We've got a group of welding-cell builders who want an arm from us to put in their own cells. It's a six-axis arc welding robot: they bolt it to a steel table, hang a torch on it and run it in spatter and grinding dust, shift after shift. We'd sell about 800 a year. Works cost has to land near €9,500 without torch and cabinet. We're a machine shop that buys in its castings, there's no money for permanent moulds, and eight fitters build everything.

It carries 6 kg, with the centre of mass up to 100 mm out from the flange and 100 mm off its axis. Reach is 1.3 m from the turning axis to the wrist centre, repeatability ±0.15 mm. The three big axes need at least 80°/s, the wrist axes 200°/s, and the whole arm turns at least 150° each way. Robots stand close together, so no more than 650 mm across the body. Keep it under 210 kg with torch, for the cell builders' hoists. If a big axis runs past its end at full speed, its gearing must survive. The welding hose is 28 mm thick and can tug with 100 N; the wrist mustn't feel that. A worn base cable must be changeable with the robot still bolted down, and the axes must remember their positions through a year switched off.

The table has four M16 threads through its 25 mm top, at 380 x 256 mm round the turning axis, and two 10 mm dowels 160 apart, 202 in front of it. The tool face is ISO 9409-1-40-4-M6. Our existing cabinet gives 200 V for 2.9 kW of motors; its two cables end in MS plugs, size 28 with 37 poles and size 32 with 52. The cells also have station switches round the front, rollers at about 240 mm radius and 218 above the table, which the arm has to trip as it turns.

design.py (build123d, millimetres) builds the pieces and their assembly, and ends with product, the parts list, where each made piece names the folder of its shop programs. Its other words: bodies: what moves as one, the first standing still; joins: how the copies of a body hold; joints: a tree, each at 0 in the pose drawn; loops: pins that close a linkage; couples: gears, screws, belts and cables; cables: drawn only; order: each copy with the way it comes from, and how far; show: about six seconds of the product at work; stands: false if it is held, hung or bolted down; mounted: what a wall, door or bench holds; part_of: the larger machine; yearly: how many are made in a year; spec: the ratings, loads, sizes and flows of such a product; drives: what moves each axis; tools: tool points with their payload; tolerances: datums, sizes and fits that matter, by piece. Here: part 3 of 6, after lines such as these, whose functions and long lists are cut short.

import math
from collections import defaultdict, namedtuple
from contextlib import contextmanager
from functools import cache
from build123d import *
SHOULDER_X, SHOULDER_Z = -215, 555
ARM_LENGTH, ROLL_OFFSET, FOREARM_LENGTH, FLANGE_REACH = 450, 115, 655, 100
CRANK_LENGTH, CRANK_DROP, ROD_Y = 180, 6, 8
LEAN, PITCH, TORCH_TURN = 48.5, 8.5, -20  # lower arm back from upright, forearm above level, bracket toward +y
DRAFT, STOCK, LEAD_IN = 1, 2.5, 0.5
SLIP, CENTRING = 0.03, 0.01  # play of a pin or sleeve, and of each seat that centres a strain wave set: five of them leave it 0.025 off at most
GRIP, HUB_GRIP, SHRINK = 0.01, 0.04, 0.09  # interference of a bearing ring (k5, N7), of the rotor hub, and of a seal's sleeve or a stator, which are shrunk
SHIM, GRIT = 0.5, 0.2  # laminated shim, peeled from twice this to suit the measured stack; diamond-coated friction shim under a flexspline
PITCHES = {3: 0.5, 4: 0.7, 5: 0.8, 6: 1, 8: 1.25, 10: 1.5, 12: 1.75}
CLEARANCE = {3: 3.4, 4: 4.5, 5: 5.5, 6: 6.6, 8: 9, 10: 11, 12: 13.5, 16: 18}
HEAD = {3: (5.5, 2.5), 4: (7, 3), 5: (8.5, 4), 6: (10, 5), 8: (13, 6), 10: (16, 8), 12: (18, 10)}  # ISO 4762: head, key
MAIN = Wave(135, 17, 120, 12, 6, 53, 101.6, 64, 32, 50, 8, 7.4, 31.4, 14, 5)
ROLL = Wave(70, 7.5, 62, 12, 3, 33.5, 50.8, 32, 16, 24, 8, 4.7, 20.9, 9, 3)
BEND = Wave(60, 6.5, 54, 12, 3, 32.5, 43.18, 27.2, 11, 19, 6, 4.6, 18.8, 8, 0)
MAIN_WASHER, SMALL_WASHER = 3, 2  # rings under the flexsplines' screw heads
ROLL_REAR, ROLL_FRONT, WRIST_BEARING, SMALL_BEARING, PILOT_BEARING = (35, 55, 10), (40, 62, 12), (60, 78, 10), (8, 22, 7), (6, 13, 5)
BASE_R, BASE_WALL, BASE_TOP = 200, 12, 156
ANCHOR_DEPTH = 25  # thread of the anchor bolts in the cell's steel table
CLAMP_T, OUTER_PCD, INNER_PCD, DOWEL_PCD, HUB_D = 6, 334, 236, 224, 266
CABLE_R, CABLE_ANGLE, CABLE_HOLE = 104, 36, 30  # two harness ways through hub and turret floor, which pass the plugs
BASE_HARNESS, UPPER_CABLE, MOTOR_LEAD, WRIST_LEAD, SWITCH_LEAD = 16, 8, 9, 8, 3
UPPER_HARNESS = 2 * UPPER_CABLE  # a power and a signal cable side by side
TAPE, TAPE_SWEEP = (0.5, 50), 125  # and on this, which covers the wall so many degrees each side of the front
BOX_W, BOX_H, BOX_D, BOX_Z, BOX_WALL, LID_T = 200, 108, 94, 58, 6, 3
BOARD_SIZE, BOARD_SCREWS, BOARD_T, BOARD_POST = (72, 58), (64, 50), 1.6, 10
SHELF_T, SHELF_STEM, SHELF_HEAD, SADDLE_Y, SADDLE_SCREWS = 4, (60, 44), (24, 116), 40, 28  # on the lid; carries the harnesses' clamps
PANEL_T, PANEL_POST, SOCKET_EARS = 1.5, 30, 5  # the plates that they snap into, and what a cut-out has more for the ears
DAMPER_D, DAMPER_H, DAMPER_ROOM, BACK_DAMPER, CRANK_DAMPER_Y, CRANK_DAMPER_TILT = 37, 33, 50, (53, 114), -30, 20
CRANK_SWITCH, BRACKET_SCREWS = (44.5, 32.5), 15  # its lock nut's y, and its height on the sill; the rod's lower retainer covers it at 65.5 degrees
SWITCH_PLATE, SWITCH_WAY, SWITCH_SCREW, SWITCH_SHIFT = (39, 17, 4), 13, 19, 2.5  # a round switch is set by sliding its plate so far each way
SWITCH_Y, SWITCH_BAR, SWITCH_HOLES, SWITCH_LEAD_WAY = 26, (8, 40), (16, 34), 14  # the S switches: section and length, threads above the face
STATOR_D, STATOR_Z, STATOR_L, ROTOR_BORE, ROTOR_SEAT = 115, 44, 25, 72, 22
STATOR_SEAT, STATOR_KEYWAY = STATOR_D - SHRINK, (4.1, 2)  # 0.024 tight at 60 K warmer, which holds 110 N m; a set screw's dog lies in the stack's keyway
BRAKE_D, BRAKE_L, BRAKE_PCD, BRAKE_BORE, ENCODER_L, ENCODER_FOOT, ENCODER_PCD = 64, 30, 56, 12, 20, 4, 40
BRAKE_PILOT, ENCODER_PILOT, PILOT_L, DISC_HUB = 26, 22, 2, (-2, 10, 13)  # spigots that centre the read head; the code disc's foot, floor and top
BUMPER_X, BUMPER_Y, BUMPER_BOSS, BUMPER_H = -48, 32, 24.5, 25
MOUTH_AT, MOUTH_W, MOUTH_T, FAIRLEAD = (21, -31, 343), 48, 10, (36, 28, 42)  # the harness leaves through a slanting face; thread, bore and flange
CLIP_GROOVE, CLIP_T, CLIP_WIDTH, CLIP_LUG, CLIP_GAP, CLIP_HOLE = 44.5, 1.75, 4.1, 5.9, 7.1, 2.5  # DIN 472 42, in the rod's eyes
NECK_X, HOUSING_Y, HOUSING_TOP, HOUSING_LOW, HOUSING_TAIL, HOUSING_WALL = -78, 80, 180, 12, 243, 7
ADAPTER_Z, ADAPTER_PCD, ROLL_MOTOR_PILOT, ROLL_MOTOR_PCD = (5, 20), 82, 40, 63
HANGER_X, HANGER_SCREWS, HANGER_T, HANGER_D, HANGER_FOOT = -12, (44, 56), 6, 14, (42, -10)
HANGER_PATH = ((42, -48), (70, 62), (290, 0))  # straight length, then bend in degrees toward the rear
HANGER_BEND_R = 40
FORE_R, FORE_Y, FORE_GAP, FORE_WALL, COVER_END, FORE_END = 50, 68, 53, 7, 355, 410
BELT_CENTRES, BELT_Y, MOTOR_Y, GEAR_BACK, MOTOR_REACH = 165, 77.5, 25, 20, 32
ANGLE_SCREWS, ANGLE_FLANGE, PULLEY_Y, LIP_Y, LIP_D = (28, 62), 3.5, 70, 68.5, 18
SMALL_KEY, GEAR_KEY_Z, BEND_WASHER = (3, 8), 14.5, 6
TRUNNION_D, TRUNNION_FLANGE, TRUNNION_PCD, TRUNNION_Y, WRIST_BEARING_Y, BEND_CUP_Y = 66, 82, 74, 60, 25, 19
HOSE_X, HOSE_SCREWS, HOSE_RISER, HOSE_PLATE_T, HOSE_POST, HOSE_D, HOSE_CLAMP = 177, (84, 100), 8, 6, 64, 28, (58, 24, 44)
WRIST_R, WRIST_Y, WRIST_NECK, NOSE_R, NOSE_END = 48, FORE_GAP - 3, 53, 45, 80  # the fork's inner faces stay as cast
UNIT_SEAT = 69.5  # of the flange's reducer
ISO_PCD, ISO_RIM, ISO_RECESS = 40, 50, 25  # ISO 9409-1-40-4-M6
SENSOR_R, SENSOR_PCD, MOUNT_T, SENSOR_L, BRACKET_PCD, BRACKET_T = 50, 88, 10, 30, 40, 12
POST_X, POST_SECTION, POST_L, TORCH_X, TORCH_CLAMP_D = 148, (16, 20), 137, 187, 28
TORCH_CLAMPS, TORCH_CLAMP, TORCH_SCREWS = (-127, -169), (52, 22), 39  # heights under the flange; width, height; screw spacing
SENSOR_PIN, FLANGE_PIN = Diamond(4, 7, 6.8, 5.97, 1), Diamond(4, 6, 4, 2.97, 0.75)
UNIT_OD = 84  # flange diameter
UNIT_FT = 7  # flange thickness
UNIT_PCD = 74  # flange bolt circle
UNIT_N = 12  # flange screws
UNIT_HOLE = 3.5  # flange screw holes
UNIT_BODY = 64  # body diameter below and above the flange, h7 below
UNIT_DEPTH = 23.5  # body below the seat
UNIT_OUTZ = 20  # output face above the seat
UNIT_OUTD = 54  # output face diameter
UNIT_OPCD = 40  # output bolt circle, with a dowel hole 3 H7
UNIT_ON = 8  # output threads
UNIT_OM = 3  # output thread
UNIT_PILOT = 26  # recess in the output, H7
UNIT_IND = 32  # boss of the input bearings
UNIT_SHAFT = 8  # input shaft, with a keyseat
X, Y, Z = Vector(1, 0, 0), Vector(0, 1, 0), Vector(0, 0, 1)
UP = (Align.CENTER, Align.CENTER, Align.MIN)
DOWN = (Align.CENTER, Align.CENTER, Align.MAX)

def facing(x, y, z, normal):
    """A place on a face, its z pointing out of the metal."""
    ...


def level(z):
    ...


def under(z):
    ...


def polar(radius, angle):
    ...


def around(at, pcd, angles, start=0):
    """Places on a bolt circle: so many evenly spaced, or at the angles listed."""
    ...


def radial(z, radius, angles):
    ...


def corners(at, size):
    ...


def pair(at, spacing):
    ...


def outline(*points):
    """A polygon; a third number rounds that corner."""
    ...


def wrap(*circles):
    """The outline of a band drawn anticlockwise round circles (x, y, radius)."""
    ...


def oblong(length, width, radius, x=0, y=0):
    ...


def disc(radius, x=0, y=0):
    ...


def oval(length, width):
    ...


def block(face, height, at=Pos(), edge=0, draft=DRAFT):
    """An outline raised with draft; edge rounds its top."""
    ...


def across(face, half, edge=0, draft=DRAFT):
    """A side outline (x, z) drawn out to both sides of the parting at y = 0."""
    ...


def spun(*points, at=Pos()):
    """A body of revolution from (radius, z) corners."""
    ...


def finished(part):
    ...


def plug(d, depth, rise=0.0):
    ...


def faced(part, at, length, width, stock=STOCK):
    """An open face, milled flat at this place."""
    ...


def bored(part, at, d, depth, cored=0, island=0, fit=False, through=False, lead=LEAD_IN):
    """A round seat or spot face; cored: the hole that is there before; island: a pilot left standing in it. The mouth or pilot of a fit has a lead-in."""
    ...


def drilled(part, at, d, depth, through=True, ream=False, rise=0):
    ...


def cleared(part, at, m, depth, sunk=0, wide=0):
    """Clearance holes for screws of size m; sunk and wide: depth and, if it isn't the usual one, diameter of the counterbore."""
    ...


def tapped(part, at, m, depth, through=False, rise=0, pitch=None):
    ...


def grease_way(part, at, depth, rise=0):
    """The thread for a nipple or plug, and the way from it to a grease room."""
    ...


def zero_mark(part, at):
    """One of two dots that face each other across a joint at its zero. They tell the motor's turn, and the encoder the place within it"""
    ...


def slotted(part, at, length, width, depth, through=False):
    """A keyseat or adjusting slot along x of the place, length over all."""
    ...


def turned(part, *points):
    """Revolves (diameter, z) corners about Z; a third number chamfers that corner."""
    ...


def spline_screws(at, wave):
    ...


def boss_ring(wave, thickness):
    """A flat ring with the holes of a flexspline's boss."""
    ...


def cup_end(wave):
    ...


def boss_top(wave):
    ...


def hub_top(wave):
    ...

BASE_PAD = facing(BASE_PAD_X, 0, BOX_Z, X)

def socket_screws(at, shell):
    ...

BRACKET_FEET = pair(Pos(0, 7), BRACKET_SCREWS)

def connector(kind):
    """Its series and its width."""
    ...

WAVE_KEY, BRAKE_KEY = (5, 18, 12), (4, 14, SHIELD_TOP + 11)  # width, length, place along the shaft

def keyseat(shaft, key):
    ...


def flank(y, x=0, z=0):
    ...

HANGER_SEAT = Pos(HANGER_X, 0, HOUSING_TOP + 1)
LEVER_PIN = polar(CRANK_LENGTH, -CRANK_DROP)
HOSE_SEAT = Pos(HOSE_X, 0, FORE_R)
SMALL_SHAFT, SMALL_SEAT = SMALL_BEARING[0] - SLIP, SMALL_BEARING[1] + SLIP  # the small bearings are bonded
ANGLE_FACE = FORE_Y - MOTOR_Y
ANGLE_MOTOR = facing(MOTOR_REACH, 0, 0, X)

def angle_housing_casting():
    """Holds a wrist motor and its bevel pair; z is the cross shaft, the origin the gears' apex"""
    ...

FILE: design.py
@cache
def make_angle_housing():
    top, lip = ANGLE_FACE + ANGLE_FLANGE, LIP_Y - MOTOR_Y
    with BuildPart() as part:
        add(angle_housing_casting())
        faced(part, Pos(6, 0, top), 62, 76)
        bored(part, level(top), 31, top - lip - 1)
        drilled(part, level(lip + 1), LIP_D, 2)
        slotted(part, corners(level(top), ANGLE_SCREWS), 8.5, 4.5, ANGLE_FLANGE + STOCK, through=True)  # for tensioning the belt
        bored(part, under(-21), 24, 21 + GEAR_BACK + 1, fit=True)
        bored(part, under(GEAR_BACK + 1), SMALL_SEAT, lip - GEAR_BACK - 1, fit=True, lead=0)
        faced(part, [facing(6, s * 30, ANGLE_FACE, -Z) for s in (1, -1)], 62, 15)
        faced(part, ANGLE_MOTOR * Pos(0, 13), 76, 72, stock=STOCK + 1.5)
        bored(part, ANGLE_MOTOR, 30, MOTOR_REACH - 6, fit=True)
        tapped(part, around(ANGLE_MOTOR, 46, 2, 45), 4, 9)
    return finished(part)


def small_keyseat(z):
    return Rot(0, 0, -90) * keyseat(SMALL_BEARING[0], (*SMALL_KEY, z))


GEAR_SCREW_Z, PULLEY_L, PULLEY_MIDDLE, SMALL_W, COLLAR_D = 16, 15, BELT_Y - PULLEY_Y, SMALL_BEARING[2], 11
BEND_SEAT_Y = BEND_CUP_Y - cup_end(BEND)
PILOT_Y = BEND_SEAT_Y + boss_top(BEND) + BEND_WASHER - PILOT_BEARING[2]


def pulley_shaft(part, y, *inner_end):
    """A shaft whose collar ends at the bearing behind its pulley; y: where its origin lies across the forearm."""
    collar, end = inner_end[-1][1], PULLEY_Y + PULLEY_L - y
    turned(part, *inner_end, (COLLAR_D, collar), (COLLAR_D, LIP_Y - SMALL_W - y), (SMALL_SHAFT, LIP_Y - SMALL_W - y), (SMALL_SHAFT, end, 0.4), (0, end))
    slotted(part, small_keyseat(BELT_Y - y), *SMALL_KEY[::-1], 2)


def gear_shaft(y, bearing_z):
    with BuildPart() as part:
        pulley_shaft(part, y, (0, 8), (SMALL_SHAFT, 8, 0.4), (SMALL_SHAFT, bearing_z + SMALL_W))
        slotted(part, small_keyseat(GEAR_KEY_Z), *SMALL_KEY[::-1], 2)
    return finished(part)


@cache
def make_cross_shaft():
    return gear_shaft(MOTOR_Y, GEAR_BACK + SHIM)


@cache
def make_wrist_shaft():
    return gear_shaft(0, WRIST_BEARING_Y)


@cache
def make_bend_shaft():
    """Runs in a bearing on each side of the wave generator, 39 apart: the nearer one takes 1.3 times the belt's pull."""
    tip, step, groove = PILOT_BEARING[0] - CENTRING, BEND_SEAT_Y - 3, BEND_SEAT_Y - 0.9
    with BuildPart() as part:
        pulley_shaft(part, 0, (0, PILOT_Y), (tip, PILOT_Y, 0.5), (tip, step), (SMALL_SHAFT, step, 0.4), (SMALL_SHAFT, groove), (7.6, groove), (7.6, BEND_SEAT_Y),
                     (SMALL_SHAFT, BEND_SEAT_Y), (SMALL_SHAFT, BEND_SEAT_Y + hub_top(BEND)))  # groove for DIN 471 8
        slotted(part, radial(BEND_SEAT_Y + hub_top(BEND) - 2.8, BEND.shaft / 2, (0, 90)), 14, 4, 0.5)  # flats for the set screws
    return finished(part)


@cache
def make_bend_washer():
    """Clamps the flexspline's boss, is centred in its bore, and carries the bend shaft's inner bearing."""
    pilot, seat, floor = BEND.bore - CENTRING, PILOT_BEARING[1] - GRIP, BEND_WASHER - PILOT_BEARING[2]
    with BuildPart() as part:
        turned(part, (9, -1.4), (pilot, -1.4, 0.3), (pilot, 0), (BEND.boss, 0, 0.3), (BEND.boss, BEND_WASHER, 0.3), (seat, BEND_WASHER, 0.2), (seat, floor),
               (11.5, floor), (11.5, floor - 0.2), (9, floor - 0.2))
        cleared(part, around(level(BEND_WASHER), BEND.boss_pcd, BEND.boss_count), 3, BEND_WASHER)
    return finished(part)


def trunnion_outside(top):
    seat, ring, fork = WRIST_BEARING_Y + WRIST_BEARING[2] + SHIM, WRIST_BEARING[0] - CENTRING, TRUNNION_D - SLIP
    return (ring, WRIST_BEARING_Y, 0.5), (ring, seat), (fork, seat, 0.5), (fork, TRUNNION_Y), (TRUNNION_FLANGE, TRUNNION_Y, 0.3), (TRUNNION_FLANGE, top, 0.3)


BEARING_LIP = (30, FORE_Y), (30, LIP_Y + 1, 0.3), (LIP_D, LIP_Y + 1), (LIP_D, LIP_Y), (SMALL_SEAT, LIP_Y)
BEND_NIPPLE = Pos(*polar(24, 150), FORE_Y)  # under the side cover


@cache
def make_bend_trunnion():
    """Carries one wrist bearing and the bend reducer's circular spline; z is the bend axis."""
    top = TRUNNION_Y + 4
    with BuildPart() as part:
        turned(part, (46, WRIST_BEARING_Y, 0.5), *trunnion_outside(top), (BEND.od + CENTRING, top, 0.5), (BEND.od + CENTRING, BEND_SEAT_Y), (46, BEND_SEAT_Y, 0.5))
        tapped(part, spline_screws(level(BEND_SEAT_Y), BEND), 3, 7)
        cleared(part, around(level(top), TRUNNION_PCD, 6), 4, 4)
    return finished(part)


@cache
def make_bend_cap():
    low, pilot = BEND_SEAT_Y + hub_top(BEND) + 0.9, BEND.od - CENTRING
    with BuildPart() as part:
        turned(part, (SMALL_SEAT, low, 0.3), (pilot, low, 0.5), (pilot, TRUNNION_Y + 4), (TRUNNION_FLANGE, TRUNNION_Y + 4, 0.3), (TRUNNION_FLANGE, FORE_Y, 0.3),
               *BEARING_LIP)
        cleared(part, around(level(FORE_Y), TRUNNION_PCD, 6), 4, 4)
        grease_way(part, BEND_NIPPLE, FORE_Y - low)
    return finished(part)


@cache
def make_turn_trunnion():
    """Carries the other wrist bearing, and the shaft that takes the flange's drive into the wrist."""
    with BuildPart() as part:
        turned(part, (SMALL_SEAT, WRIST_BEARING_Y, 0.5), *trunnion_outside(FORE_Y), *BEARING_LIP)
        cleared(part, around(level(FORE_Y), TRUNNION_PCD, 6), 4, FORE_Y - TRUNNION_Y)
    return finished(part)


# ---------------------------------------------------------------- wrist

@cache
def wrist_body_casting():
    with BuildPart() as part:
        add(across(disc(WRIST_R + 0.5), WRIST_Y + STOCK))
        add(spun((0, 0), (NOSE_R - 2, 0), (NOSE_R - 1, 60), (0, 60), at=under(0)) & across(oblong(120, 2 * (WRIST_NECK + STOCK + 1), 0), WRIST_Y))
        for side in (1, -1):
            add(block(disc(WRIST_BEARING[1] / 2 - STOCK), WRIST_Y - WRIST_BEARING_Y, facing(0, side * (WRIST_Y + STOCK), 0, Y * -side), edge=3, draft=2), mode=Mode.SUBTRACT)
    return part.part


WRIST_DRAINS = [Pos(0, y, WRIST_R) for y in (-6, BEND_CUP_Y + 2.5)]  # of the mitre gears' room, and of the bend reducer's
UNIT_FLOOR = UNIT_SEAT - UNIT_DEPTH - 1


@cache
def make_wrist_body():
    with BuildPart() as part:
        add(wrist_body_casting())
        for side in (1, -1):
            faced(part, flank(side * WRIST_Y), 2 * WRIST_R + 4, 2 * WRIST_R + 4)
            bored(part, flank(side * WRIST_Y), WRIST_BEARING[1] - GRIP, WRIST_Y - WRIST_BEARING_Y, fit=True)
            bored(part, flank(side * WRIST_BEARING_Y), 72, 2)
        bored(part, flank(WRIST_BEARING_Y - 2), 48, WRIST_BEARING_Y - 4 - BEND_CUP_Y)
        bored(part, flank(BEND_CUP_Y + 2), 48, 2 + GRIT, island=BEND.bore - CENTRING, fit=True)
        tapped(part, around(flank(BEND_CUP_Y - GRIT), BEND.boss_pcd, BEND.boss_count), 3, 8.5)
        bored(part, flank(2 - WRIST_BEARING_Y), 24, WRIST_BEARING_Y - 2)
        faced(part, under(-WRIST_NECK), 2 * NOSE_R + 2, 2 * NOSE_R + 2, stock=STOCK + 2)
        bored(part, under(-WRIST_NECK), UNIT_BODY + SLIP, WRIST_NECK - UNIT_FLOOR, fit=True)
        bored(part, around(under(-WRIST_NECK), UNIT_BODY - 1, [15]), 6, WRIST_NECK - UNIT_FLOOR)  # grease way past the reducer to the mitre gears
        bored(part, under(-UNIT_FLOOR), UNIT_IND + 2, 11)
        bored(part, under(11 - UNIT_FLOOR), 23, 31)
        tapped(part, around(under(-WRIST_NECK), UNIT_PCD, UNIT_N), 3, 7.5)
        for drain, depth in zip(WRIST_DRAINS, (37, 25)):
            grease_way(part, drain, depth, rise=1)
        zero_mark(part, Pos(0, WRIST_Y - 4, WRIST_R))
    return finished(part)


NOSE_NIPPLE = Rot(0, 0, 15) * facing(-NOSE_R, 0, 60, -X)


@cache
def make_wrist_nose():
    """Holds the flange's reducer; z runs from the wrist centre toward the flange."""
    with BuildPart() as part:
        turned(part, (UNIT_BODY + 2, WRIST_NECK, 0.5), (2 * NOSE_R, WRIST_NECK, 1), (2 * NOSE_R, NOSE_END, 0.5), (UNIT_OD + 1, NOSE_END, 0.3), (UNIT_OD + 1, UNIT_SEAT),
               (UNIT_BODY + SLIP, UNIT_SEAT, 0.5), (UNIT_BODY + SLIP, 64), (UNIT_BODY + 2, 64))  # the relief carries the grease
        cleared(part, around(level(UNIT_SEAT), UNIT_PCD, UNIT_N), 3, UNIT_SEAT - WRIST_NECK)
        tapped(part, NOSE_NIPPLE, 6, 12.4, through=True)
        zero_mark(part, radial(NOSE_END - 14, NOSE_R, [180]))
    return finished(part)


FLANGE_T, FLANGE_SUNK = FLANGE_REACH - UNIT_SEAT - UNIT_OUTZ, 4
FLANGE_SCREWS, FLANGE_DOWEL = around(Pos(), UNIT_OPCD, UNIT_ON, 180 / UNIT_ON), Pos(-UNIT_OPCD / 2, 0)


@cache
def make_tool_flange():
    """ISO 9409-1-40-4-M6; z = 0 is its face."""
    with BuildPart() as part:
        turned(part, (0, -5), (0, -2.5 - FLANGE_T), (UNIT_PILOT - CENTRING, -2.5 - FLANGE_T, 0.5), (UNIT_PILOT - CENTRING, -FLANGE_T), (UNIT_OUTD, -FLANGE_T, 0.3),
               (UNIT_OUTD, -6.5, 0.3), (ISO_RIM - 0.02, -6.5), (ISO_RIM - 0.02, 0, 0.5), (ISO_RECESS, 0, 0.5), (ISO_RECESS, -5))
        tapped(part, around(Pos(), ISO_PCD, 4, 45), 6, FLANGE_T, through=True)
        drilled(part, Pos(ISO_PCD / 2, 0), 6, 6, through=False, ream=True)
        cleared(part, FLANGE_SCREWS, 3, FLANGE_T, sunk=FLANGE_SUNK)
        drilled(part, FLANGE_DOWEL * under(-FLANGE_T), FLANGE_PIN.d - 2 * GRIP, FLANGE_PIN.shank, through=False, ream=True)
    return finished(part)


# ---------------------------------------------------------------- torch mount and hose guides

@cache
def make_sensor_mount():
    """Takes the collision sensor; z = 0 is the flange's face."""
    with BuildPart() as part:
        turned(part, (0, 0), (ISO_RIM + 0.05, 0), (ISO_RIM + 0.05, -5, 0.5), (70, -5), (70, -18, 0.5), (2 * SENSOR_R, -18, 1), (2 * SENSOR_R, MOUNT_T, 0.5), (0, MOUNT_T))
        cleared(part, around(level(MOUNT_T), ISO_PCD, 4, 45), 6, MOUNT_T, sunk=6.5)
        drilled(part, Pos(ISO_PCD / 2, 0, MOUNT_T), 6 - 2 * GRIP, MOUNT_T, ream=True)
        tapped(part, around(level(MOUNT_T), SENSOR_PCD, 4, 45), 5, 11)
        for at, d in zip(pair(level(MOUNT_T), SENSOR_PCD), (6, SENSOR_PIN.d)):
            drilled(part, at, d - 2 * GRIP, SENSOR_PIN.shank, through=False, ream=True)
        zero_mark(part, radial(-13, SENSOR_R, [0]))
    return finished(part)


BRACKET_Z = MOUNT_T + SENSOR_L


@cache
def make_bracket_plate():
    with BuildPart() as part:
        with BuildSketch():
            Circle(36)
            with Locations(((POST_X + POST_SECTION[0] / 2) / 2, 0)):
                Rectangle(POST_X + POST_SECTION[0] / 2, POST_SECTION[1] + 4)
            fillet([v for v in vertices() if 30 < v.X < 36 and abs(v.Y) > 1], 10)
        extrude(amount=BRACKET_T)
        cleared(part, around(level(BRACKET_T), BRACKET_PCD, 4, 45), 6, BRACKET_T)
        for at, d in zip(pair(level(BRACKET_T), BRACKET_PCD), (6, SENSOR_PIN.d)):
            drilled(part, at, d - 2 * GRIP, BRACKET_T, ream=True)
    return finished(part)


POST_Z = BRACKET_Z + BRACKET_T


@cache
def make_bracket_post():
    with BuildPart() as part:
        Box(*POST_SECTION, POST_L, align=UP)
        cleared(part, [facing(-POST_SECTION[0] / 2, 0, -z - POST_Z, -X) for z in TORCH_CLAMPS], 6, POST_SECTION[0])
    return finished(part)


@cache
def make_bracket_gusset():
    with BuildPart() as part:
        with BuildSketch():
            Polygon((0, 0), (0, 56), (-4, 56), (-86, 5), (-86, 0), align=None)
        extrude(amount=4)
    return part.part


def clamp_section(length, width, bore):
    """Half a clamp, ending 0.5 short of the bore's centre so that its screws squeeze."""
    with BuildSketch() as sketch:
        with Locations((-0.5 - length / 2, 0)):
            RectangleRounded(length, width, 1.5)
        Circle(bore / 2, mode=Mode.SUBTRACT)
    return sketch.sketch


def clamp_block(length):
    return block(oblong(length, TORCH_CLAMP[0], 0, -0.5 - length / 2), TORCH_CLAMP[1], level(-TORCH_CLAMP[1] / 2), draft=0)


@cache
def make_torch_clamp():
    reach, jaws = TORCH_X - POST_X - POST_SECTION[0] / 2, 14
    with BuildPart() as part:
        add(clamp_block(reach + jaws))
        bored(part, level(TORCH_CLAMP[1] / 2), TORCH_CLAMP_D, TORCH_CLAMP[1], through=True)
        slotted(part, facing(-reach - jaws - 0.5, 0, 0, -X) * Rot(0, 0, 90), 46, POST_SECTION[1] + 0.4, jaws + 0.5)  # straddles the post
        tapped(part, pair(facing(-0.5, 0, 0, X), TORCH_SCREWS), 6, 14)
        tapped(part, facing(-reach, 0, 0, -X), 6, 11)
    return finished(part)


@cache
def make_torch_clamp_cap():
    with BuildPart() as part:
        add(clamp_block(19.5))
        bored(part, level(TORCH_CLAMP[1] / 2), TORCH_CLAMP_D, TORCH_CLAMP[1], through=True)
        cleared(part, pair(facing(-20, 0, 0, -X), TORCH_SCREWS), 6, 19.5)
    return finished(part)


@cache
def make_hose_plate():
    with BuildPart() as part:
        with BuildSketch():
            RectangleRounded(HOSE_SCREWS[0] + 40, HOSE_SCREWS[1] + 24, 6)
            Circle(CLEARANCE[10] / 2, mode=Mode.SUBTRACT)
            with Locations(corners(Pos(), HOSE_SCREWS)):
                Circle(CLEARANCE[6] / 2, mode=Mode.SUBTRACT)
        extrude(amount=HOSE_PLATE_T)
    return part.part


HOSE_CLAMP_SCREWS, POST_SCREWS = 37, radial(38, 22, (-45, -135))
JAW_SCREWS, JAW_SUNK = corners(facing(-HOSE_CLAMP[1] - 0.5, 0, 0, -X), (44, 30)), 5.5


@cache
def make_hose_post():
    with BuildPart() as part:
        turned(part, (0, 0), (44, 0, 0.5), (44, HOSE_POST - 18), (54, HOSE_POST - 16), (54, HOSE_POST, 0.5), (0, HOSE_POST))
        tapped(part, under(0), 10, 17)
        tapped(part, POST_SCREWS, 6, 14)
        tapped(part, around(level(HOSE_POST), HOSE_CLAMP_SCREWS, 2, 90), 5, 13)
    return finished(part)


@cache
def make_hose_clamp_half():
    """Two screws pass through each half into the other."""
    width, height, length = HOSE_CLAMP
    with BuildPart() as part:
        extrude(clamp_section(height, width, HOSE_D), amount=length / 2, both=True)
        cleared(part, JAW_SCREWS[::3], 5, height, sunk=JAW_SUNK)
        tapped(part, JAW_SCREWS[1:3], 5, height, through=True)
        cleared(part, facing(-HOSE_CLAMP_SCREWS / 2, width / 2, 0, Y), 5, width)
    return finished(part)


@cache
def make_hanger_plate():
    with BuildPart() as part:
        with BuildSketch():
            with Locations((12, 0)):
                RectangleRounded(HANGER_SCREWS[0] + 42, HANGER_SCREWS[1] + 18, 5)
            with Locations(HANGER_FOOT):
                Circle(HANGER_D / 2 + 0.1, mode=Mode.SUBTRACT)
            with Locations(corners(Pos(), HANGER_SCREWS)):
                Circle(3, mode=Mode.SUBTRACT)
        extrude(amount=HANGER_T)
    return part.part


def hanger_path():
    edges, point, heading = [], Vector(0, 0, 0), Z
    for length, bend in HANGER_PATH:
        edges.append(Edge.make_line(point, point := point + heading * length))
        if bend:
            centre = point + heading.rotate(Axis.Y, math.copysign(90, bend)) * HANGER_BEND_R
            edges.append(Edge.make_tangent_arc(point, heading, point := centre + (point - centre).rotate(Axis.Y, bend)))
            heading = heading.rotate(Axis.Y, bend)
    return Wire(edges)


@cache
def make_hanger_rod():
    with BuildPart() as part:
        with BuildSketch():
            Circle(HANGER_D / 2)
        sweep(path=hanger_path())
    return part.part


# ---------------------------------------------------------------- bought parts

def thread(at, d, depth, pitch=None, male=False):
    return {"male": male, "d": d, "pitch": pitch or PITCHES[d], "from": list(at.position), "to": list((at * level(-depth)).position)}


def holes(places, d, depth):
    add([plug(d, depth).moved(at) for at in places], mode=Mode.SUBTRACT)


def hexagon(flats, height, z=0, mode=Mode.ADD):
    add(block(Face(Wire.make_polygon([polar(flats / math.sqrt(3), 60 * k) for k in range(6)])), height, level(z), draft=0), mode=mode)


def tube(bore, outside, low, high):
    return spun((bore / 2, low), (outside / 2, low), (outside / 2, high), (bore / 2, high))


@cache
def make_screw(standard, m, length):
    with BuildPart() as part:
        Cylinder(m / 2, length, align=DOWN)
        if standard == "ISO4762":
            Cylinder(HEAD[m][0] / 2, m, align=UP)
            hexagon(HEAD[m][1], m, m / 2, Mode.SUBTRACT)
        elif standard == "ISO7380":
            add(spun((0, 0), (0.95 * m, 0), (0.95 * m, 0.1 * m), (0.72 * m, 0.38 * m), (0.4 * m, 0.55 * m), (0, 0.55 * m)))
            hexagon(0.62 * m, m, 0.2 * m, Mode.SUBTRACT)
        elif standard == "ISO4017":
            hexagon({10: 16, 16: 24}[m], {10: 6.4, 16: 10}[m])
        else:
            hexagon(m / 2, m, -0.4 * m, Mode.SUBTRACT)
    return part.part


@cache
def make_nut(m, flats, height):
    with BuildPart() as part:
        hexagon(flats, height)
        Hole(m / 2)
    return part.part


@cache
def make_ring(bore, outside, height):
    return tube(bore, outside, 0, height)


@cache
def make_diamond_pin(pin):
    """z = 0 is the face that it is pressed into. Its lands lie on the y axis, square to the line to the dowel or pilot."""
    r, half = pin.over / 2, pin.land / 2
    edge, lead = math.sqrt(r ** 2 - half ** 2), pin.d / 8
    side = [(half, -r), (half, -edge), (0.85 * r, 0), (half, edge), (half, r)]
    with BuildPart() as part:
        add(spun((0, 0), (r, 0), (r, pin.head - lead), (r - lead, pin.head), (0, pin.head)))
        extrude(outline(*side, *[(-x, -y) for x, y in side]), pin.head, mode=Mode.INTERSECT)
        Cylinder(pin.d / 2, pin.shank, align=DOWN)
    return part.part


@cache
def make_friction_shim(wave):
    return boss_ring(wave, GRIT)


@cache
def make_sealing_cap():
    return spun((0, 0), (12.15, 0), (12.15, 4), (11.15, 4), (11.15, 1), (0, 1))


@cache
def make_bearing_ring(size, inner):
    """The inner ring carries the row of balls or rollers as one band, the outer one the shields"""
    a, b, w = size[0] / 2, size[1] / 2, size[2]
    low, high, row = a + 0.3 * (b - a), b - 0.3 * (b - a), b - 0.22 * (b - a)
    if inner:
        return spun((a, 0), (low, 0), (low, 0.25 * w), (row, 0.3 * w), (row, 0.7 * w), (low, 0.75 * w), (low, w), (a, w))
    return spun((b, 0), (b, w), (high, w), (high, 0.95 * w), (low + 0.05, 0.95 * w), (low + 0.05, 0.75 * w + 0.05), (row + 0.03, 0.7 * w + 0.05), (row + 0.03, 0.3 * w - 0.05),
                (low + 0.05, 0.25 * w - 0.05), (low + 0.05, 0.05 * w), (high, 0.05 * w), (high, 0))


# Taper roller bearing 32006, as on its data sheet
TAPER_BORE = 30  # bore
TAPER_OD = 55  # outside diameter
TAPER_T = 17  # width in all, back to back
TAPER_B = 17  # width of the inner ring
TAPER_CW = 13  # width of the outer ring
TAPER_RI = 1  # inner ring: corner radius at the back, smallest
TAPER_RO = 1.0  # outer ring: corner radius at the back, smallest
TAPER_ROLLER = 5.9  # roller diameter, middle
TAPER_N = 19  # rollers
TAPER_ANGLE = 15.996  # outer raceway from the axis
TAPER_LEAN = 14.064  # roller axis from the shaft's axis
TAPER_APEX = -76.837  # height where the cones meet
TAPER_S = 87.448  # from there to the roller's middle


def make_taper_outer_ring():
    slope = math.tan(math.radians(TAPER_ANGLE))
    with BuildPart() as ring:
        Cylinder(TAPER_OD / 2, TAPER_CW, align=(Align.CENTER, Align.CENTER, Align.MIN))
        fillet(ring.edges().filter_by(GeomType.CIRCLE).sort_by(Axis.Z)[0], TAPER_RO)
        Cone(0.04 - TAPER_APEX * slope, 0.04 + (TAPER_CW - TAPER_APEX) * slope, TAPER_CW, align=(Align.CENTER, Align.CENTER, Align.MIN), mode=Mode.SUBTRACT)
    return ring.part


def make_taper_inner_ring():
    half = math.radians(TAPER_ANGLE - TAPER_LEAN)  # the roller's own taper
    slope = math.tan(math.radians(TAPER_LEAN) - half)
    long = 0.68 * TAPER_B
    low, high = TAPER_T - 0.87 * TAPER_B, TAPER_T - 0.19 * TAPER_B  # the raceway lies between two ribs
    r_low, r_high = (low - TAPER_APEX) * slope + 0.05, (high - TAPER_APEX) * slope + 0.05
    cage = (TAPER_BORE + TAPER_OD) / 4 + 0.2 * TAPER_ROLLER
    flare = 0.41 * TAPER_B * math.tan(math.radians(TAPER_LEAN))
    with BuildPart() as ring:
        with Locations((0, 0, (low + high) / 2)):
            Cone(cage - flare, cage + flare, 0.82 * TAPER_B)
            Cone(cage - flare - 0.12 * TAPER_ROLLER, cage + flare - 0.12 * TAPER_ROLLER, 0.82 * TAPER_B, mode=Mode.SUBTRACT)
        with Locations(*[Rot(0, 0, 360 * k / TAPER_N) * Pos(0, 0, TAPER_APEX) * Rot(0, TAPER_LEAN, 0) * Pos(0, 0, TAPER_S) for k in range(TAPER_N)]):
            Cone((TAPER_S - long / 2) * math.tan(half), (TAPER_S + long / 2) * math.tan(half), long)
        with BuildSketch(Plane.XZ):
            Polygon((TAPER_BORE / 2, TAPER_T - TAPER_B), (r_low + 0.12 * TAPER_ROLLER, TAPER_T - TAPER_B), (r_low + 0.12 * TAPER_ROLLER, low), (r_low, low), (r_high, high),
                    (r_high + 0.35 * TAPER_ROLLER, high), (r_high + 0.35 * TAPER_ROLLER, TAPER_T), (TAPER_BORE / 2, TAPER_T), align=None)
        revolve(axis=Axis.Z)
        fillet(ring.edges().filter_by(GeomType.CIRCLE).group_by(Axis.Z)[-1].sort_by(SortBy.RADIUS)[0], TAPER_RI)
    return ring.part


@cache
def make_lip_seal(size):
    """Drawn as sold: over its seat's size, and with the lip under its shaft's."""
    a, b, w = size[0] / 2 - 0.15, size[1] / 2 + 0.1, size[2]
    return spun((b, 0), (b, w), (b - 1.2, w), (b - 1.2, 1.5), (a + 2, 1.5), (a + 2, w - 1), (a, w - 1.5), (a, w - 2.5), (a + 0.8, 0))


@cache
def make_o_ring():
    with BuildPart() as part:
        Torus(132 / 2 + 1.25, 1.25)
    return part.part


@cache
def make_circlip(bore, outside, thick):
    with BuildPart() as part:
        add(tube(bore, outside, 0, thick))
        Box(outside, 4, 3 * thick, align=(Align.MIN, Align.CENTER, Align.CENTER), mode=Mode.SUBTRACT)
    return part.part


@cache
def make_rod_circlip():
    """The ring thins toward its lugs, which leave a clear bore of 32.7."""
    outer = CLIP_GROOVE / 2 - 0.05
    reach = outer - CLIP_LUG + CLIP_HOLE
    lugs = [Rot(0, 0, s * math.degrees(math.asin((CLIP_GAP / 2 + CLIP_HOLE) / reach))) for s in (1, -1)]
    with BuildPart() as part:
        with BuildSketch():
            add(disc(outer) - disc(outer - 0.8 * CLIP_WIDTH, 0.2 * CLIP_WIDTH))
            with Locations([at * Pos(outer, 0) for at in lugs]):
                RectangleRounded(2 * CLIP_LUG, 2 * CLIP_HOLE, 1)
            Circle(outer, mode=Mode.INTERSECT)
            Rectangle(2 * outer, CLIP_GAP, align=(Align.MIN, Align.CENTER), mode=Mode.SUBTRACT)
            with Locations([at * Pos(reach, 0) for at in lugs]):
                Circle(CLIP_HOLE / 2, mode=Mode.SUBTRACT)
        extrude(amount=CLIP_T)
    return part.part


@cache
def make_key(width, length):
    with BuildPart() as part:
        with BuildSketch(Plane.XY.offset(-width / 2 - 0.5)):
            SlotOverall(length, width)
        extrude(amount=width)
    return part.part


@cache
def make_circular_spline(wave):
    with BuildPart() as part:
        add(tube(1.002 * wave.pd, wave.od, 0, wave.width))  # the fine teeth are drawn as smooth faces
        holes(spline_screws(level(wave.width), wave), CLEARANCE[wave.screw], wave.width)
    return part.part


@cache
def make_flexspline(wave):
    r, t, low, b = 0.4965 * wave.pd, 0.012 * wave.pd, cup_end(wave), wave.boss / 2
    with BuildPart() as part:
        add(spun((wave.bore / 2, low), (b, low), (b, low + t / 2), (r - 4 * t, low + t / 2), (r - t / 2, low + 4 * t), (r - t / 2, -t), (r, 0), (r, wave.width),
                 (r - 1.5 * t, wave.width),
                 (r - 1.5 * t, low + 4.5 * t), (r - 4.5 * t, low + 1.5 * t), (b, low + 1.5 * t), (b, boss_top(wave)), (wave.bore / 2, boss_top(wave))))
        holes(around(level(boss_top(wave)), wave.boss_pcd, wave.boss_count), CLEARANCE[wave.screw], 7 * t)
    return part.part


def wave_screws(wave):
    return radial(hub_top(wave) - 2.8, wave.hub / 2, (0, 90))


@cache
def make_wave_generator(wave):
    race, ball, top = 0.41 * wave.pd, 0.028 * wave.pd, wave.width - 0.3
    with BuildPart() as part:
        add(spun((wave.shaft / 2, 0), (0.475 * wave.pd, 0), (0.475 * wave.pd, top), (race + ball, top), (race + ball, top / 2), (race - ball, top / 2), (race - ball, top),
                 (wave.hub / 2, top), (wave.hub / 2, hub_top(wave)), (wave.shaft / 2, hub_top(wave))))
        if wave.key:
            Box(wave.key, wave.shaft / 2 + wave.key / 2 - 0.2, 60, align=(Align.CENTER, Align.MIN, Align.CENTER), mode=Mode.SUBTRACT)
        if wave is BEND:
            holes(wave_screws(wave), 3, wave.hub / 2)
    return part.part


@cache
def make_stator():
    bore, rim, (width, depth) = 87 / 2, STATOR_D / 2 - 2.8, STATOR_KEYWAY
    with BuildPart() as part:
        add(spun((bore, 0), (bore + 1, 0), (bore + 1, -6.5, 2), (rim, -6.5, 2), (rim, 0), (STATOR_D / 2, 0), (STATOR_D / 2, STATOR_L), (rim, STATOR_L),
                 (rim, STATOR_L + 6.5, 2), (bore + 1, STATOR_L + 6.5, 2), (bore + 1, STATOR_L), (bore, STATOR_L)))
        with Locations((STATOR_D / 2, 0)):
            Box(2 * depth, width, STATOR_L, align=UP, mode=Mode.SUBTRACT)
    return part.part


@cache
def make_stator_screw():
    """z = 0 is the dog's end."""
    with BuildPart() as part:
        add(spun((0, 0), (2, 0), (2, 3), (3, 3), (3, 12), (0, 12)))
        hexagon(3, 3, 9.5, Mode.SUBTRACT)
    return part.part


def spigot(d):
    """Corners of a bought part's centring spigot, under its face."""
    return (d / 2 - 0.5, -PILOT_L), ((d - CENTRING) / 2, 0.5 - PILOT_L), ((d - CENTRING) / 2, 0)


@cache
def make_brake_body():
    """Friction flange, armature and coil; the disc turns between them. The coil's bore is concentric with the spigot."""
    bore = ENCODER_PILOT / 2
    with BuildPart() as part:
        add(spun((bore, -PILOT_L), *spigot(BRAKE_PILOT), (BRAKE_D / 2, 0), (BRAKE_D / 2, BRAKE_L), (bore, BRAKE_L), (bore, 8.1), (25.5, 8.1), (25.5, 2.9), (bore, 2.9)))
        holes(around(level(BRAKE_L), BRAKE_PCD, 3, 60), 3.4, BRAKE_L)
        holes(around(level(BRAKE_L), ENCODER_PCD, 2, 90), 3, 7)
    return part.part


@cache
def make_brake_disc():
    with BuildPart() as part:
        add(spun((BRAKE_BORE / 2, 3), (25, 3), (25, 8), (10.5, 8), (10.5, 19), (BRAKE_BORE / 2, 19)))
        Box(BRAKE_KEY[0], BRAKE_BORE / 2 + 1.8, 60, align=(Align.CENTER, Align.MIN, Align.CENTER), mode=Mode.SUBTRACT)
    return part.part


@cache
def make_encoder_body():
    with BuildPart() as part:
        add(spun((7, -PILOT_L), *spigot(ENCODER_PILOT), (23.5, 0), (23.5, ENCODER_L), (3.5, ENCODER_L), (3.5, 17), (7, 17), (7, 9), (15, 9), (15, 6), (7, 6)))
        holes(around(level(ENCODER_L), ENCODER_PCD + 2, 2, 90), 9, ENCODER_L - ENCODER_FOOT)
        holes(around(level(ENCODER_L), ENCODER_PCD, 2, 90), 3.4, ENCODER_L)
    return part.part


@cache
def make_encoder_disc():
    """One screw holds its hub against the shaft's shoulder, so that it comes off for a change of brake."""
    foot, floor, top = DISC_HUB
    return spun((4, foot), (6.5, foot), (6.5, 7), (14.5, 7), (14.5, 8), (6.5, 8), (6.5, top), (1.7, top), (1.7, floor), (4, floor))


Servo = namedtuple("Servo", "side length pilot pcd shaft reach holes")
ROLL_SERVO = Servo(58, 118, ROLL_MOTOR_PILOT, ROLL_MOTOR_PCD, ROLL.shaft, ADAPTER_Z[1], 4)
WRIST_SERVO = Servo(40, 122, 30, 46, 8, 25, 2)
SERVO_FLANGE, ROLL_KEY = 5, (ROLL.key, 10, 6 - ROLL_SERVO.reach)


@cache
def make_servo_case(servo):
    """Motor, brake and encoder in a row; the flange's face is z = 0."""
    with BuildPart() as part:
        add(block(oblong(servo.side, servo.side, 2), servo.length - 26, draft=0))
        holes(around(level(servo.length), servo.pcd, 4, 45), 10, servo.length - SERVO_FLANGE)
        holes(around(level(SERVO_FLANGE), servo.pcd, servo.holes, 45), CLEARANCE[4], SERVO_FLANGE)
        Cylinder(servo.pcd / 2 - 5.5, servo.length, align=UP)
        Cylinder(servo.pilot / 2 - SLIP, 2.5, align=DOWN)
        with Locations((0, 0, servo.length)):
            Box(22, 11, 8, align=UP)  # keyed socket of 14 poles at a pitch of 3, for power, brake and encoder
        holes([level(40)], servo.shaft + 3.1, 50)
        holes([level(38)], 16.1, 30)
    return part.part


@cache
def make_servo_shaft(servo):
    r = servo.shaft / 2
    with BuildPart() as part:
        add(spun((0, -servo.reach), (r, -servo.reach), (r, 0), (r + 1.5, 0), (r + 1.5, 8.05), (8, 8.05), (8, 37.95), (0, 37.95)))
        if servo is ROLL_SERVO:
            add(make_key(*ROLL_KEY[:2]).moved(keyseat(servo.shaft, ROLL_KEY)), mode=Mode.SUBTRACT)
            holes([under(-servo.reach)], 3, 9)
        else:
            add(make_key(*SMALL_KEY).moved(small_keyseat(GEAR_KEY_Z - MOTOR_REACH)), mode=Mode.SUBTRACT)
    return part.part


UNIT_OUT_HOLES = [level(UNIT_OUTZ) * at for at in FLANGE_SCREWS]


def make_unit_housing():
    with BuildPart() as case:
        with Locations((0, 0, -UNIT_DEPTH)):
            Cylinder(UNIT_BODY / 2, UNIT_DEPTH + UNIT_OUTZ - 1, align=UP)
            chamfer(case.edges().filter_by(GeomType.CIRCLE), 0.8)
            Cylinder(UNIT_IND / 2, 10, align=DOWN)
        Cylinder(UNIT_OD / 2, UNIT_FT, align=UP)
        holes(around(level(UNIT_FT), UNIT_PCD, UNIT_N), UNIT_HOLE, UNIT_FT)
        holes([level(UNIT_OUTZ)], UNIT_OUTD + 0.9, UNIT_OUTZ - 2)  # the output turns in here, on its rollers
        holes([level(2)], COLLAR_D + 0.1, UNIT_DEPTH + 12)
    return case.part


def make_unit_output():
    with BuildPart() as output:
        with Locations((0, 0, 2.3)):
            Cylinder(UNIT_OUTD / 2, UNIT_OUTZ - 2.3, align=UP)
        chamfer(output.edges().filter_by(GeomType.CIRCLE), 0.5)
        holes(UNIT_OUT_HOLES, UNIT_OM, 6.5)
        holes([level(UNIT_OUTZ) * FLANGE_DOWEL], 3, 5)
        holes([level(UNIT_OUTZ)], UNIT_PILOT, 3)
    return output.part


def make_unit_input_shaft():
    tip, shoulder = 8 - UNIT_SEAT, MOTOR_REACH - UNIT_SEAT
    with BuildPart() as shaft:
        add(spun((0, tip), (UNIT_SHAFT / 2, tip), (UNIT_SHAFT / 2, shoulder), (COLLAR_D / 2, shoulder), (COLLAR_D / 2, 1.8), (0, 1.8)))
        add(make_key(*SMALL_KEY).moved(small_keyseat(GEAR_KEY_Z - UNIT_SEAT)), mode=Mode.SUBTRACT)
    return shaft.part


def small_keyway():
    add(block(oblong(5.3, SMALL_KEY[0], 0, 2.65), 30, draft=0), mode=Mode.SUBTRACT)


GEAR_TEETH, GEAR_SCREW = 20, facing(8.5, 0, GEAR_SCREW_Z, X)

@cache
def make_mitre_gear():
    """Module 1, 20 straight teeth; the cone's apex is the origin."""
    pitch, virtual, lean = GEAR_TEETH / 2, GEAR_TEETH / math.sqrt(2), math.sqrt(0.5)
    involute = lambda a: math.tan(a) - a
    flank_points = []
    for height in (-1.25, -0.5, 0, 0.5, 1):
        angle = math.acos(min(1, virtual * math.cos(math.radians(20)) / (virtual + height)))
        half = (virtual + height) * ((math.pi / 4 - 0.05) / virtual + involute(math.radians(20)) - involute(angle))
        flank_points.append(((pitch + height * lean) / (pitch - height * lean), math.degrees(half / (pitch + height * lean))))
    star = [(r, 360 * k / GEAR_TEETH + side * a) for k in range(GEAR_TEETH) for side, points in ((-1, flank_points), (1, flank_points[::-1])) for r, a in points]
    with BuildPart() as part:
        add(Solid.make_loft([Wire.make_polygon([(*polar(r * z, a), z) for r, a in star]) for z in (5, 12.5)], ruled=True))
        add(spun((4, 8), (6.2, 8), (8.2, 6), (11.2, 8.8), (8, 12), (4, 12)), mode=Mode.INTERSECT)
        add(tube(8, 17, 11.6, GEAR_BACK))
        holes([GEAR_SCREW], 4, 6)
        small_keyway()
    return part.part


PULLEY_TEETH, BELT_PITCH, PULLEY_SCREW = 16, 5, facing(10, 0, PULLEY_MIDDLE, X)


@cache
def make_pulley():
    with BuildPart() as part:
        with BuildSketch(Plane.XY.offset(1.5)):
            Circle(12.31)
            with PolarLocations(12.31, PULLEY_TEETH, 180 / PULLEY_TEETH):
                Polygon((0.3, -1.7), (0.3, 1.7), (-1.95, 0.95), (-1.95, -0.95), align=None, mode=Mode.SUBTRACT)
        extrude(amount=12)
        add([tube(8, 28, 0, 1.5), tube(8, 28, PULLEY_L - 1.5, PULLEY_L)])
        holes([level(PULLEY_L)], 8, PULLEY_L)
        holes([PULLEY_SCREW * level(3)], 4, 10)
        small_keyway()
    return part.part


@cache
def make_belt():
    radius = PULLEY_TEETH * BELT_PITCH / math.tau

    def point(s, h):
        half = BELT_CENTRES + math.pi * radius
        way, s = (1, s) if s < half else (-1, s - half)
        x, y = (s, radius + h) if s < BELT_CENTRES else (BELT_CENTRES + (radius + h) * math.sin((s - BELT_CENTRES) / radius), (radius + h) * math.cos((s - BELT_CENTRES) / radius))
        return (x, y) if way > 0 else (BELT_CENTRES - x, -y)

    teeth = 2 * BELT_CENTRES // BELT_PITCH + PULLEY_TEETH
    with BuildPart() as part:
        with BuildSketch():
            with Locations((BELT_CENTRES / 2, 0)):
                SlotCenterToCenter(BELT_CENTRES, 2 * radius + 1)
            add(outline(*[point((k + 0.5) * BELT_PITCH + u, h) for k in range(teeth) for u, h in ((-1.3, -0.35), (-0.88, -1.7), (0.88, -1.7), (1.3, -0.35))]), mode=Mode.SUBTRACT)
        extrude(amount=5, both=True)
    return part.part


@cache
def make_fitting(thread_d, thread_l, flats, height, body_d, body_l, bore=0):
    """A part that screws in against a hexagon: gland, plug, nipple or switch."""
    with BuildPart() as part:
        Cylinder(thread_d / 2, thread_l, align=DOWN)
        hexagon(flats, height)
        if body_l:
            add(spun((0, height), (body_d / 2, height), (body_d / 2, height + body_l, body_d / 5), (0, height + body_l)))
        if bore:
            holes([level(height + body_l)], bore, 100)
    return part.part


@cache
def make_grommet(hole, bore, collar=4):
    """Slit on one side, so that it goes round a lead that has its plugs on; hole and bore: length and width."""
    with BuildPart() as part:
        extrude(oval(*hole), -8)
        if collar:
            add(block(oval(hole[0] + 2 * collar, hole[1] + 2 * collar), collar, edge=2, draft=0))
        extrude(oval(*bore), 9, both=True, mode=Mode.SUBTRACT)
    return part.part


@cache
def make_harness_bush():
    r, bore = CABLE_HOLE / 2 + 0.15, BASE_HARNESS / 2
    return spun((bore + 1, -52), (r, -52), (r, 0), (r + 2, 0), (r + 2, 2), (bore + 1, 2), (bore, -6), (bore, -44))


@cache
def make_harness_saddle():
    arch = oval(2 * BASE_HARNESS, BASE_HARNESS).moved(Rot(0, 0, 90))
    with BuildPart() as part:
        add(across(Face(arch.outer_wire().offset_2d(1.5)), 7, draft=0))
        split(bisect_by=Plane.XY)
        Box(SADDLE_SCREWS + 8, 14, 1, align=UP)
        add(across(arch, 8, draft=0), mode=Mode.SUBTRACT)
        holes(pair(level(1), SADDLE_SCREWS), CLEARANCE[4], 1)
    return part.part


@cache
def make_wear_tape():
    with BuildPart() as part:
        with BuildSketch(Plane.XZ.rotated((0, 0, 180 - TAPE_SWEEP))):
            with Locations((BASE_R - BASE_WALL, 0)):
                Rectangle(*TAPE, align=(Align.MAX, Align.MIN))
        revolve(axis=Axis.Z, revolution_arc=2 * TAPE_SWEEP)
    return part.part


@cache
def make_fairlead():
    d, bore, flange = (size / 2 for size in FAIRLEAD)
    return spun((d, -MOUTH_T), (d, 0), (flange, 0), (flange, 5, 1), (bore, 5, 5), (bore, -MOUTH_T, 3))


CLIP_EYE = (-16, 0, UPPER_HARNESS / 2 + 2)


@cache
def make_harness_clip(nut=False):
    with BuildPart() as part:
        add(tube(UPPER_HARNESS, UPPER_HARNESS + 3, -6, 6).moved(facing(*CLIP_EYE, Y)))
        add(block(oblong(23, 12, 0, -4.5), 1.6, draft=0))
        if nut:
            hexagon(10, 5, 1.6)
        holes([level(7)], 6 if nut else CLEARANCE[6], 7)
    return part.part


@cache
def make_v_ring():
    """Stretched 8 per cent over the hub, with its lip on the outer clamp ring."""
    r = HUB_D / 2 - 0.6
    return spun((r, 4.5), (r + 7, -0.15), (r + 8, 0.8), (r + 3, 4.5), (r + 6.5, 4.5), (r + 6.5, 10.5), (r, 10.5))


@cache
def make_bumper():
    return spun((0, -10), (3, -10), (3, 0), (12.5, 0), (12.5, BUMPER_H, 7), (0, BUMPER_H))


@cache
def make_damper():
    """A hollow barrel, with the screw that it is sold with."""
    r = DAMPER_D / 2
    return spun((0, -10), (3, -10), (3, 0), (r - 3.5, 0), (r + 0.5, DAMPER_H / 2, 18), (r - 3.5, DAMPER_H), (r - 9, DAMPER_H), (r - 5, DAMPER_H / 2, 10), (7, 7), (0, 7))


def bar_switch_holes():
    return [Pos(0, height) for height in SWITCH_HOLES]


@cache
def make_bar_switch():
    """Its face is y = 0, and it is screwed on by the side z = 0."""
    side, length = SWITCH_BAR
    with BuildPart() as part:
        Box(side, length, side, align=(Align.CENTER, Align.MIN, Align.MAX))
        holes(bar_switch_holes(), 3, side)
    return part.part


BRACKET_SHEET, BRACKET_EYE = 2, facing(0, 0, CRANK_SWITCH[1], Y)


@cache
def make_switch_bracket():
    top = CRANK_SWITCH[1] + 11
    with BuildPart() as part:
        section = outline((13, 0), (13, BRACKET_SHEET), (0, BRACKET_SHEET, 1), (0, top), (-BRACKET_SHEET, top), (-BRACKET_SHEET, 0, 3))
        add(block(section, BRACKET_SCREWS + 10, Plane.YZ.offset(-BRACKET_SCREWS / 2 - 5).location, draft=0))
        add(block(oval(8.2 + 2 * SWITCH_SHIFT, 8.2), 4, BRACKET_EYE * Rot(0, 0, 90) * under(1), draft=0), mode=Mode.SUBTRACT)
        holes([at * level(BRACKET_SHEET) for at in BRACKET_FEET], CLEARANCE[4], BRACKET_SHEET)
    return part.part


@cache
def make_eye_bolt():
    with BuildPart() as part:
        add(spun((0, -20.5), (6, -20.5), (6, 0), (15, 0), (15, 4), (10, 11), (0, 11)))
        with Locations((0, 0, 27)):
            Torus(21, 5.5, rotation=(0, 90, 0))
    return part.part


@cache
def make_socket(shell):
    r = shell.thread / 2  # 1 3/4-18 or 2-18 UNS
    with BuildPart() as part:
        add(block(oblong(shell.flange, shell.flange, 4), 3, draft=0))
        holes(socket_screws(level(3), shell), CLEARANCE[shell.screw], 3)
        add(spun((0, -22), (r - 1.6, -22), (r - 1.6, 0), (r, 0), (r, 22), (r - 3.2, 22), (r - 3.2, 8), (0, 8)))
    return part.part


@cache
def make_cable_plug(shell):
    r = shell.thread / 2
    return spun((0, 10), (r - 3.3, 10), (r - 3.3, 22), (r, 22), (r, 10), (r + 2.8, 10), (r + 2.8, 32, 2), (20.5, 32), (20.5, 56), (23.5, 56), (23.5, 70, 2), (17, 70), (16, 82), (0, 82))


LUG_END = (8, 0, 8)


@cache
def make_earth_lug():
    with BuildPart() as part:
        extrude(wrap((0, 0, 5), (LUG_END[0], 0, 2.5)) - disc(2.65), 1)
        add(block(disc(2.1, LUG_END[0]), LUG_END[2], draft=0))
    return part.part


@cache
def make_panel_socket(kind):
    """Comes through its panel from behind, and its two ears spring out over it; z = 0 is the panel's front."""
    series, width = connector(kind)
    side, edge, top = width / 2, (width + SOCKET_EARS) / 2, series.front
    ear = outline((side, top), (side, top - 1), (side + 0.8, top - 1), (edge - 0.9, 0.1), (edge + 0.5, 0.1), (edge + 0.5, 0.8), (side + 1.4, top))
    with BuildPart() as part:
        add(block(oblong(series.depth, width, 0), series.back + PANEL_T + top, under(top), draft=0))
        add(block(oblong(series.depth - 2, 2 * edge + 2, 0), 1.2, under(-PANEL_T), draft=0))
        add([block(ear, 4, Rot(0, 0, turn) * Plane.YZ.offset(-2).location, draft=0) for turn in (0, 180)])
        add(block(oblong(series.depth - 2, width - 2, 0), top - 1, under(top), draft=0), mode=Mode.SUBTRACT)
        add(block(oblong(3, 4, 0, -series.depth / 2), 2.1, under(top - 2.9), draft=0), mode=Mode.SUBTRACT)  # for the plug's latch
    return part.part


@cache
def make_latch_plug(kind):
    """As it sits in its socket; a thumb on the lever frees it."""
    series, width = connector(kind)
    wall, lever, low, top = -series.depth / 2, -series.depth / 2 - series.latch, series.front, series.front + series.out
    latch = outline((wall, low + 2), (wall, low + 3.5), (lever + 0.8, low + 3.5), (lever + 0.8, top), (lever, top), (lever, low - 6), (wall + 0.5, low - 3.6),
                    (wall + 0.5, low - 3), (lever + 0.8, low - 3), (lever + 0.8, low + 2))
    with BuildPart() as part:
        add(block(oblong(series.depth, width, 0), series.out, level(low), draft=0))
        add(block(oblong(series.depth - 2.2, width - 2.2, 0), low - 2, under(low), draft=0))
        add(across(latch, 1.7, draft=0))
    return part.part


@cache
def make_standoff():
    with BuildPart() as part:
        hexagon(5.5, BOARD_POST)
        Hole(1.5)
    return part.part


@cache
def make_panel_post():
    with BuildPart() as part:
        hexagon(8, PANEL_POST)
        Cylinder(2.5, 8, align=DOWN)
        holes([level(PANEL_POST)], 5, 10)
    return part.part


SENSOR_HOLES = around(level(SENSOR_L), BRACKET_PCD, 4, 45)


@cache
def make_collision_sensor():
    with BuildPart() as part:
        add(spun((0, 0), (SENSOR_R, 0), (SENSOR_R, 7, 1), (33, 7), (33, 12), (36, 12), (36, SENSOR_L, 1), (0, SENSOR_L)))
        holes(around(level(7), SENSOR_PCD, 4, 45), CLEARANCE[5], 7)
        holes(SENSOR_HOLES, 6, 10)
        holes(pair(level(7), SENSOR_PCD) + pair(level(SENSOR_L), BRACKET_PCD), 6 + CENTRING, 7)  # for dowels
    return part.part


TORCH_INLET = 43


@cache
def make_torch():
    """Straight TIG machine torch with an insulating bush at each clamp; z is measured from the flange."""
    bushes = [p for z in TORCH_CLAMPS for top in [-z - TORCH_CLAMP[1] / 2] for p in
              ((12, top - 4), (19, top - 4), (19, top), (TORCH_CLAMP_D / 2, top), (TORCH_CLAMP_D / 2, top + TORCH_CLAMP[1]), (12, top + TORCH_CLAMP[1]))]
    with BuildPart() as part:
        add(spun((0, -23), (14, -23, 1.5), (14, 10), (12, 10), *bushes, (12, 223, 4), (6, 232), (6, 273, 1), (0, 273)))
        with Locations(facing(0, 0, TORCH_INLET, X)):
            Cylinder(11, 24, align=UP)
    return part.part


@cache
def make_hose_clip():
    """Clamps on the rod's end and carries the hose in its eye."""
    with BuildPart() as part:
        add(tube(HANGER_D, 26, -24, 0))
        add(tube(0, 26, 0, 6))
        with Locations(facing(0, 0, 24, X)):
            Cylinder(21, 34)
            Cylinder(HOSE_D / 2 + 1, 34, mode=Mode.SUBTRACT)
    return part.part


# ---------------------------------------------------------------- where every copy goes, in the order of assembly

SHOULDER = Pos(SHOULDER_X, 0, SHOULDER_Z)
ARM = SHOULDER * Rot(0, LEAN, 0)
CRANK = SHOULDER * Rot(0, PITCH + CRANK_DROP, 0)
ELBOW = ARM * level(ARM_LENGTH) * Rot(0, PITCH - LEAN, 0)
LOW_PIN = Pos((CRANK * Pos(CRANK_LENGTH, 0)).position)
HIGH_PIN = Pos((ELBOW * Pos(LEVER_PIN[0], 0, LEVER_PIN[1])).position)
ROD = LOW_PIN * Pos(0, ROD_Y) * Rot(0, LEAN, 0)
NECK = ELBOW * facing(NECK_X, 0, ROLL_OFFSET, X)
FORE = ELBOW * Pos(-FOREARM_LENGTH, 0, ROLL_OFFSET)
WRIST = FORE * Rot(0, -PITCH, 0)
NOSE = WRIST * under(0)
FLANGE = NOSE * level(FLANGE_REACH) * Rot(0, 0, 180 - TORCH_TURN)
TABLE = level(ANCHOR_DEPTH)  # the table's face: the base lies flat on it and all heights count from it; z = 0 is inside the table, at the bolts' tips
LID = BASE_PAD * level(BOX_D)
HANGER = ELBOW * HANGER_SEAT
HOSE_HEAD = FORE * HOSE_SEAT * level(HOSE_RISER + HOSE_PLATE_T + HOSE_POST + HOSE_CLAMP[0] / 2)

# Cap screws are class 12.9, and every screw is set with medium threadlocker. Covers, caps and the flanges of grease rooms get liquid gasket.
# Reducers, mitre gears and open bearings are packed with grease as they go in. Each reducer has a nipple, and a plug that is taken out while it is
# regreased; the shoulder bearings share their reducers' grease. The elbow's bearings and the two angle housings are packed for life.
SCREW_KINDS = {"ISO4762": "Cap screw", "ISO7380": "Button screw", "ISO4017": "Hexagon bolt", "ISO4026": "Set screw"}
AT, BODIES, JOINS, STEPS, SCREWS = defaultdict(list), defaultdict(list), [], [[]], {}


def axis_of(at, way=Z):
    return [round(v, 6) for v in (at * Pos(way)).position - at.position]


def place(piece, body, at):
    AT[piece].append(TABLE * at)
    BODIES[body].append(f"{piece}-{len(AT[piece])}")
    return BODIES[body][-1]


def step(names, at, way=Z, travel=60):
    """One step of the assembly. way: where it comes from, seen from the place; a list gives several moves."""
    moves = {"path": [axis_of(at, w) for w in way]} if isinstance(way, list) else {"from": axis_of(at, way), "travel": travel}
    STEPS[-1].append({"put": names, **moves} if STEPS[-1] else {"put": names})


def put(piece, body, places, way=Z, travel=60, **joined):
    """Places copies in one step; joined: the kind of join, and the copy that it is made with."""
    many = places if isinstance(places, list) else [places]
    names = [place(piece, body, at) for at in many]
    step(names, many[0], way, travel)
    JOINS.extend([name, other, kind] for kind, other in joined.items() for name in names)
    return names if isinstance(places, list) else names[0]


def put_unit(parts, at, way=Z, travel=60):
    names = [place(piece, body, at) for piece, body in parts]
    step(names, at, way, travel)
    return names


def screws(m, length, body, places, standard="ISO4762", travel=0, aside=()):
    """aside: moves that bring a screw over its hole, where the straight way in is barred."""
    piece = f"{SCREW_KINDS[standard]} M{m}x{length}"
    SCREWS[piece] = (standard, m, length)
    return put(piece, body, places, [(travel or length + 14) * Z, *aside] if aside else Z, travel or length + 3)


def bearing(name, at, inner, outer, way=Z, travel=60, join="press"):
    """inner and outer: the body of each ring, and the copy that it is joined to."""
    names = put_unit(((f"{name} inner ring", inner[0]), (f"{name} outer ring", outer[0])), at, way, travel)
    JOINS.extend([ring, seat[1], join] for ring, seat in zip(names, (inner, outer)) if seat[1])
    return names


@contextmanager
def group(name, at, way=Z, travel=200):
    STEPS.append([])
    yield
    steps = STEPS.pop()
    first = not any("put" in s for s in STEPS[-1])
    STEPS[-1].append({"group": name, "steps": steps})
    step([f"@{name}"], at, way, travel)
    if first:
        STEPS[-1][-1] = {"put": [f"@{name}"]}


def following(piece, skip=0):
    """The name that a copy still to be placed will get."""
    return f"{piece}-{len(AT[piece]) + 1 + skip}"


def flexspline(size, wave, washer, body, at, length):
    """Screws the cup's boss down between a friction shim and a washer ring."""
    put(f"{size} friction shim", body, at * level(cup_end(wave) - GRIT), travel=90)
    put(f"{size} flexspline", body, at, travel=90)
    put(washer, body, at * level(boss_top(wave)), travel=80)
    screws(wave.screw, length, body, around(at * level(boss_top(wave) + {MAIN: MAIN_WASHER, ROLL: SMALL_WASHER, BEND: BEND_WASHER}[wave]), wave.boss_pcd, wave.boss_count))


def main_reducer(seat, output, fixed, driven):
    """Flexspline on the driven link, circular spline on the fixed one."""
    flexspline("Main", MAIN, "Flexspline washer", driven, output, 25)
    put("Main circular spline", fixed, seat)
    screws(6, 30, fixed, spline_screws(seat * level(MAIN.width), MAIN))


def earth(body, at, travel=20):
    put("Earth lug", body, at, travel=travel)
    screws(5, 8, body, at * level(1), travel=travel)
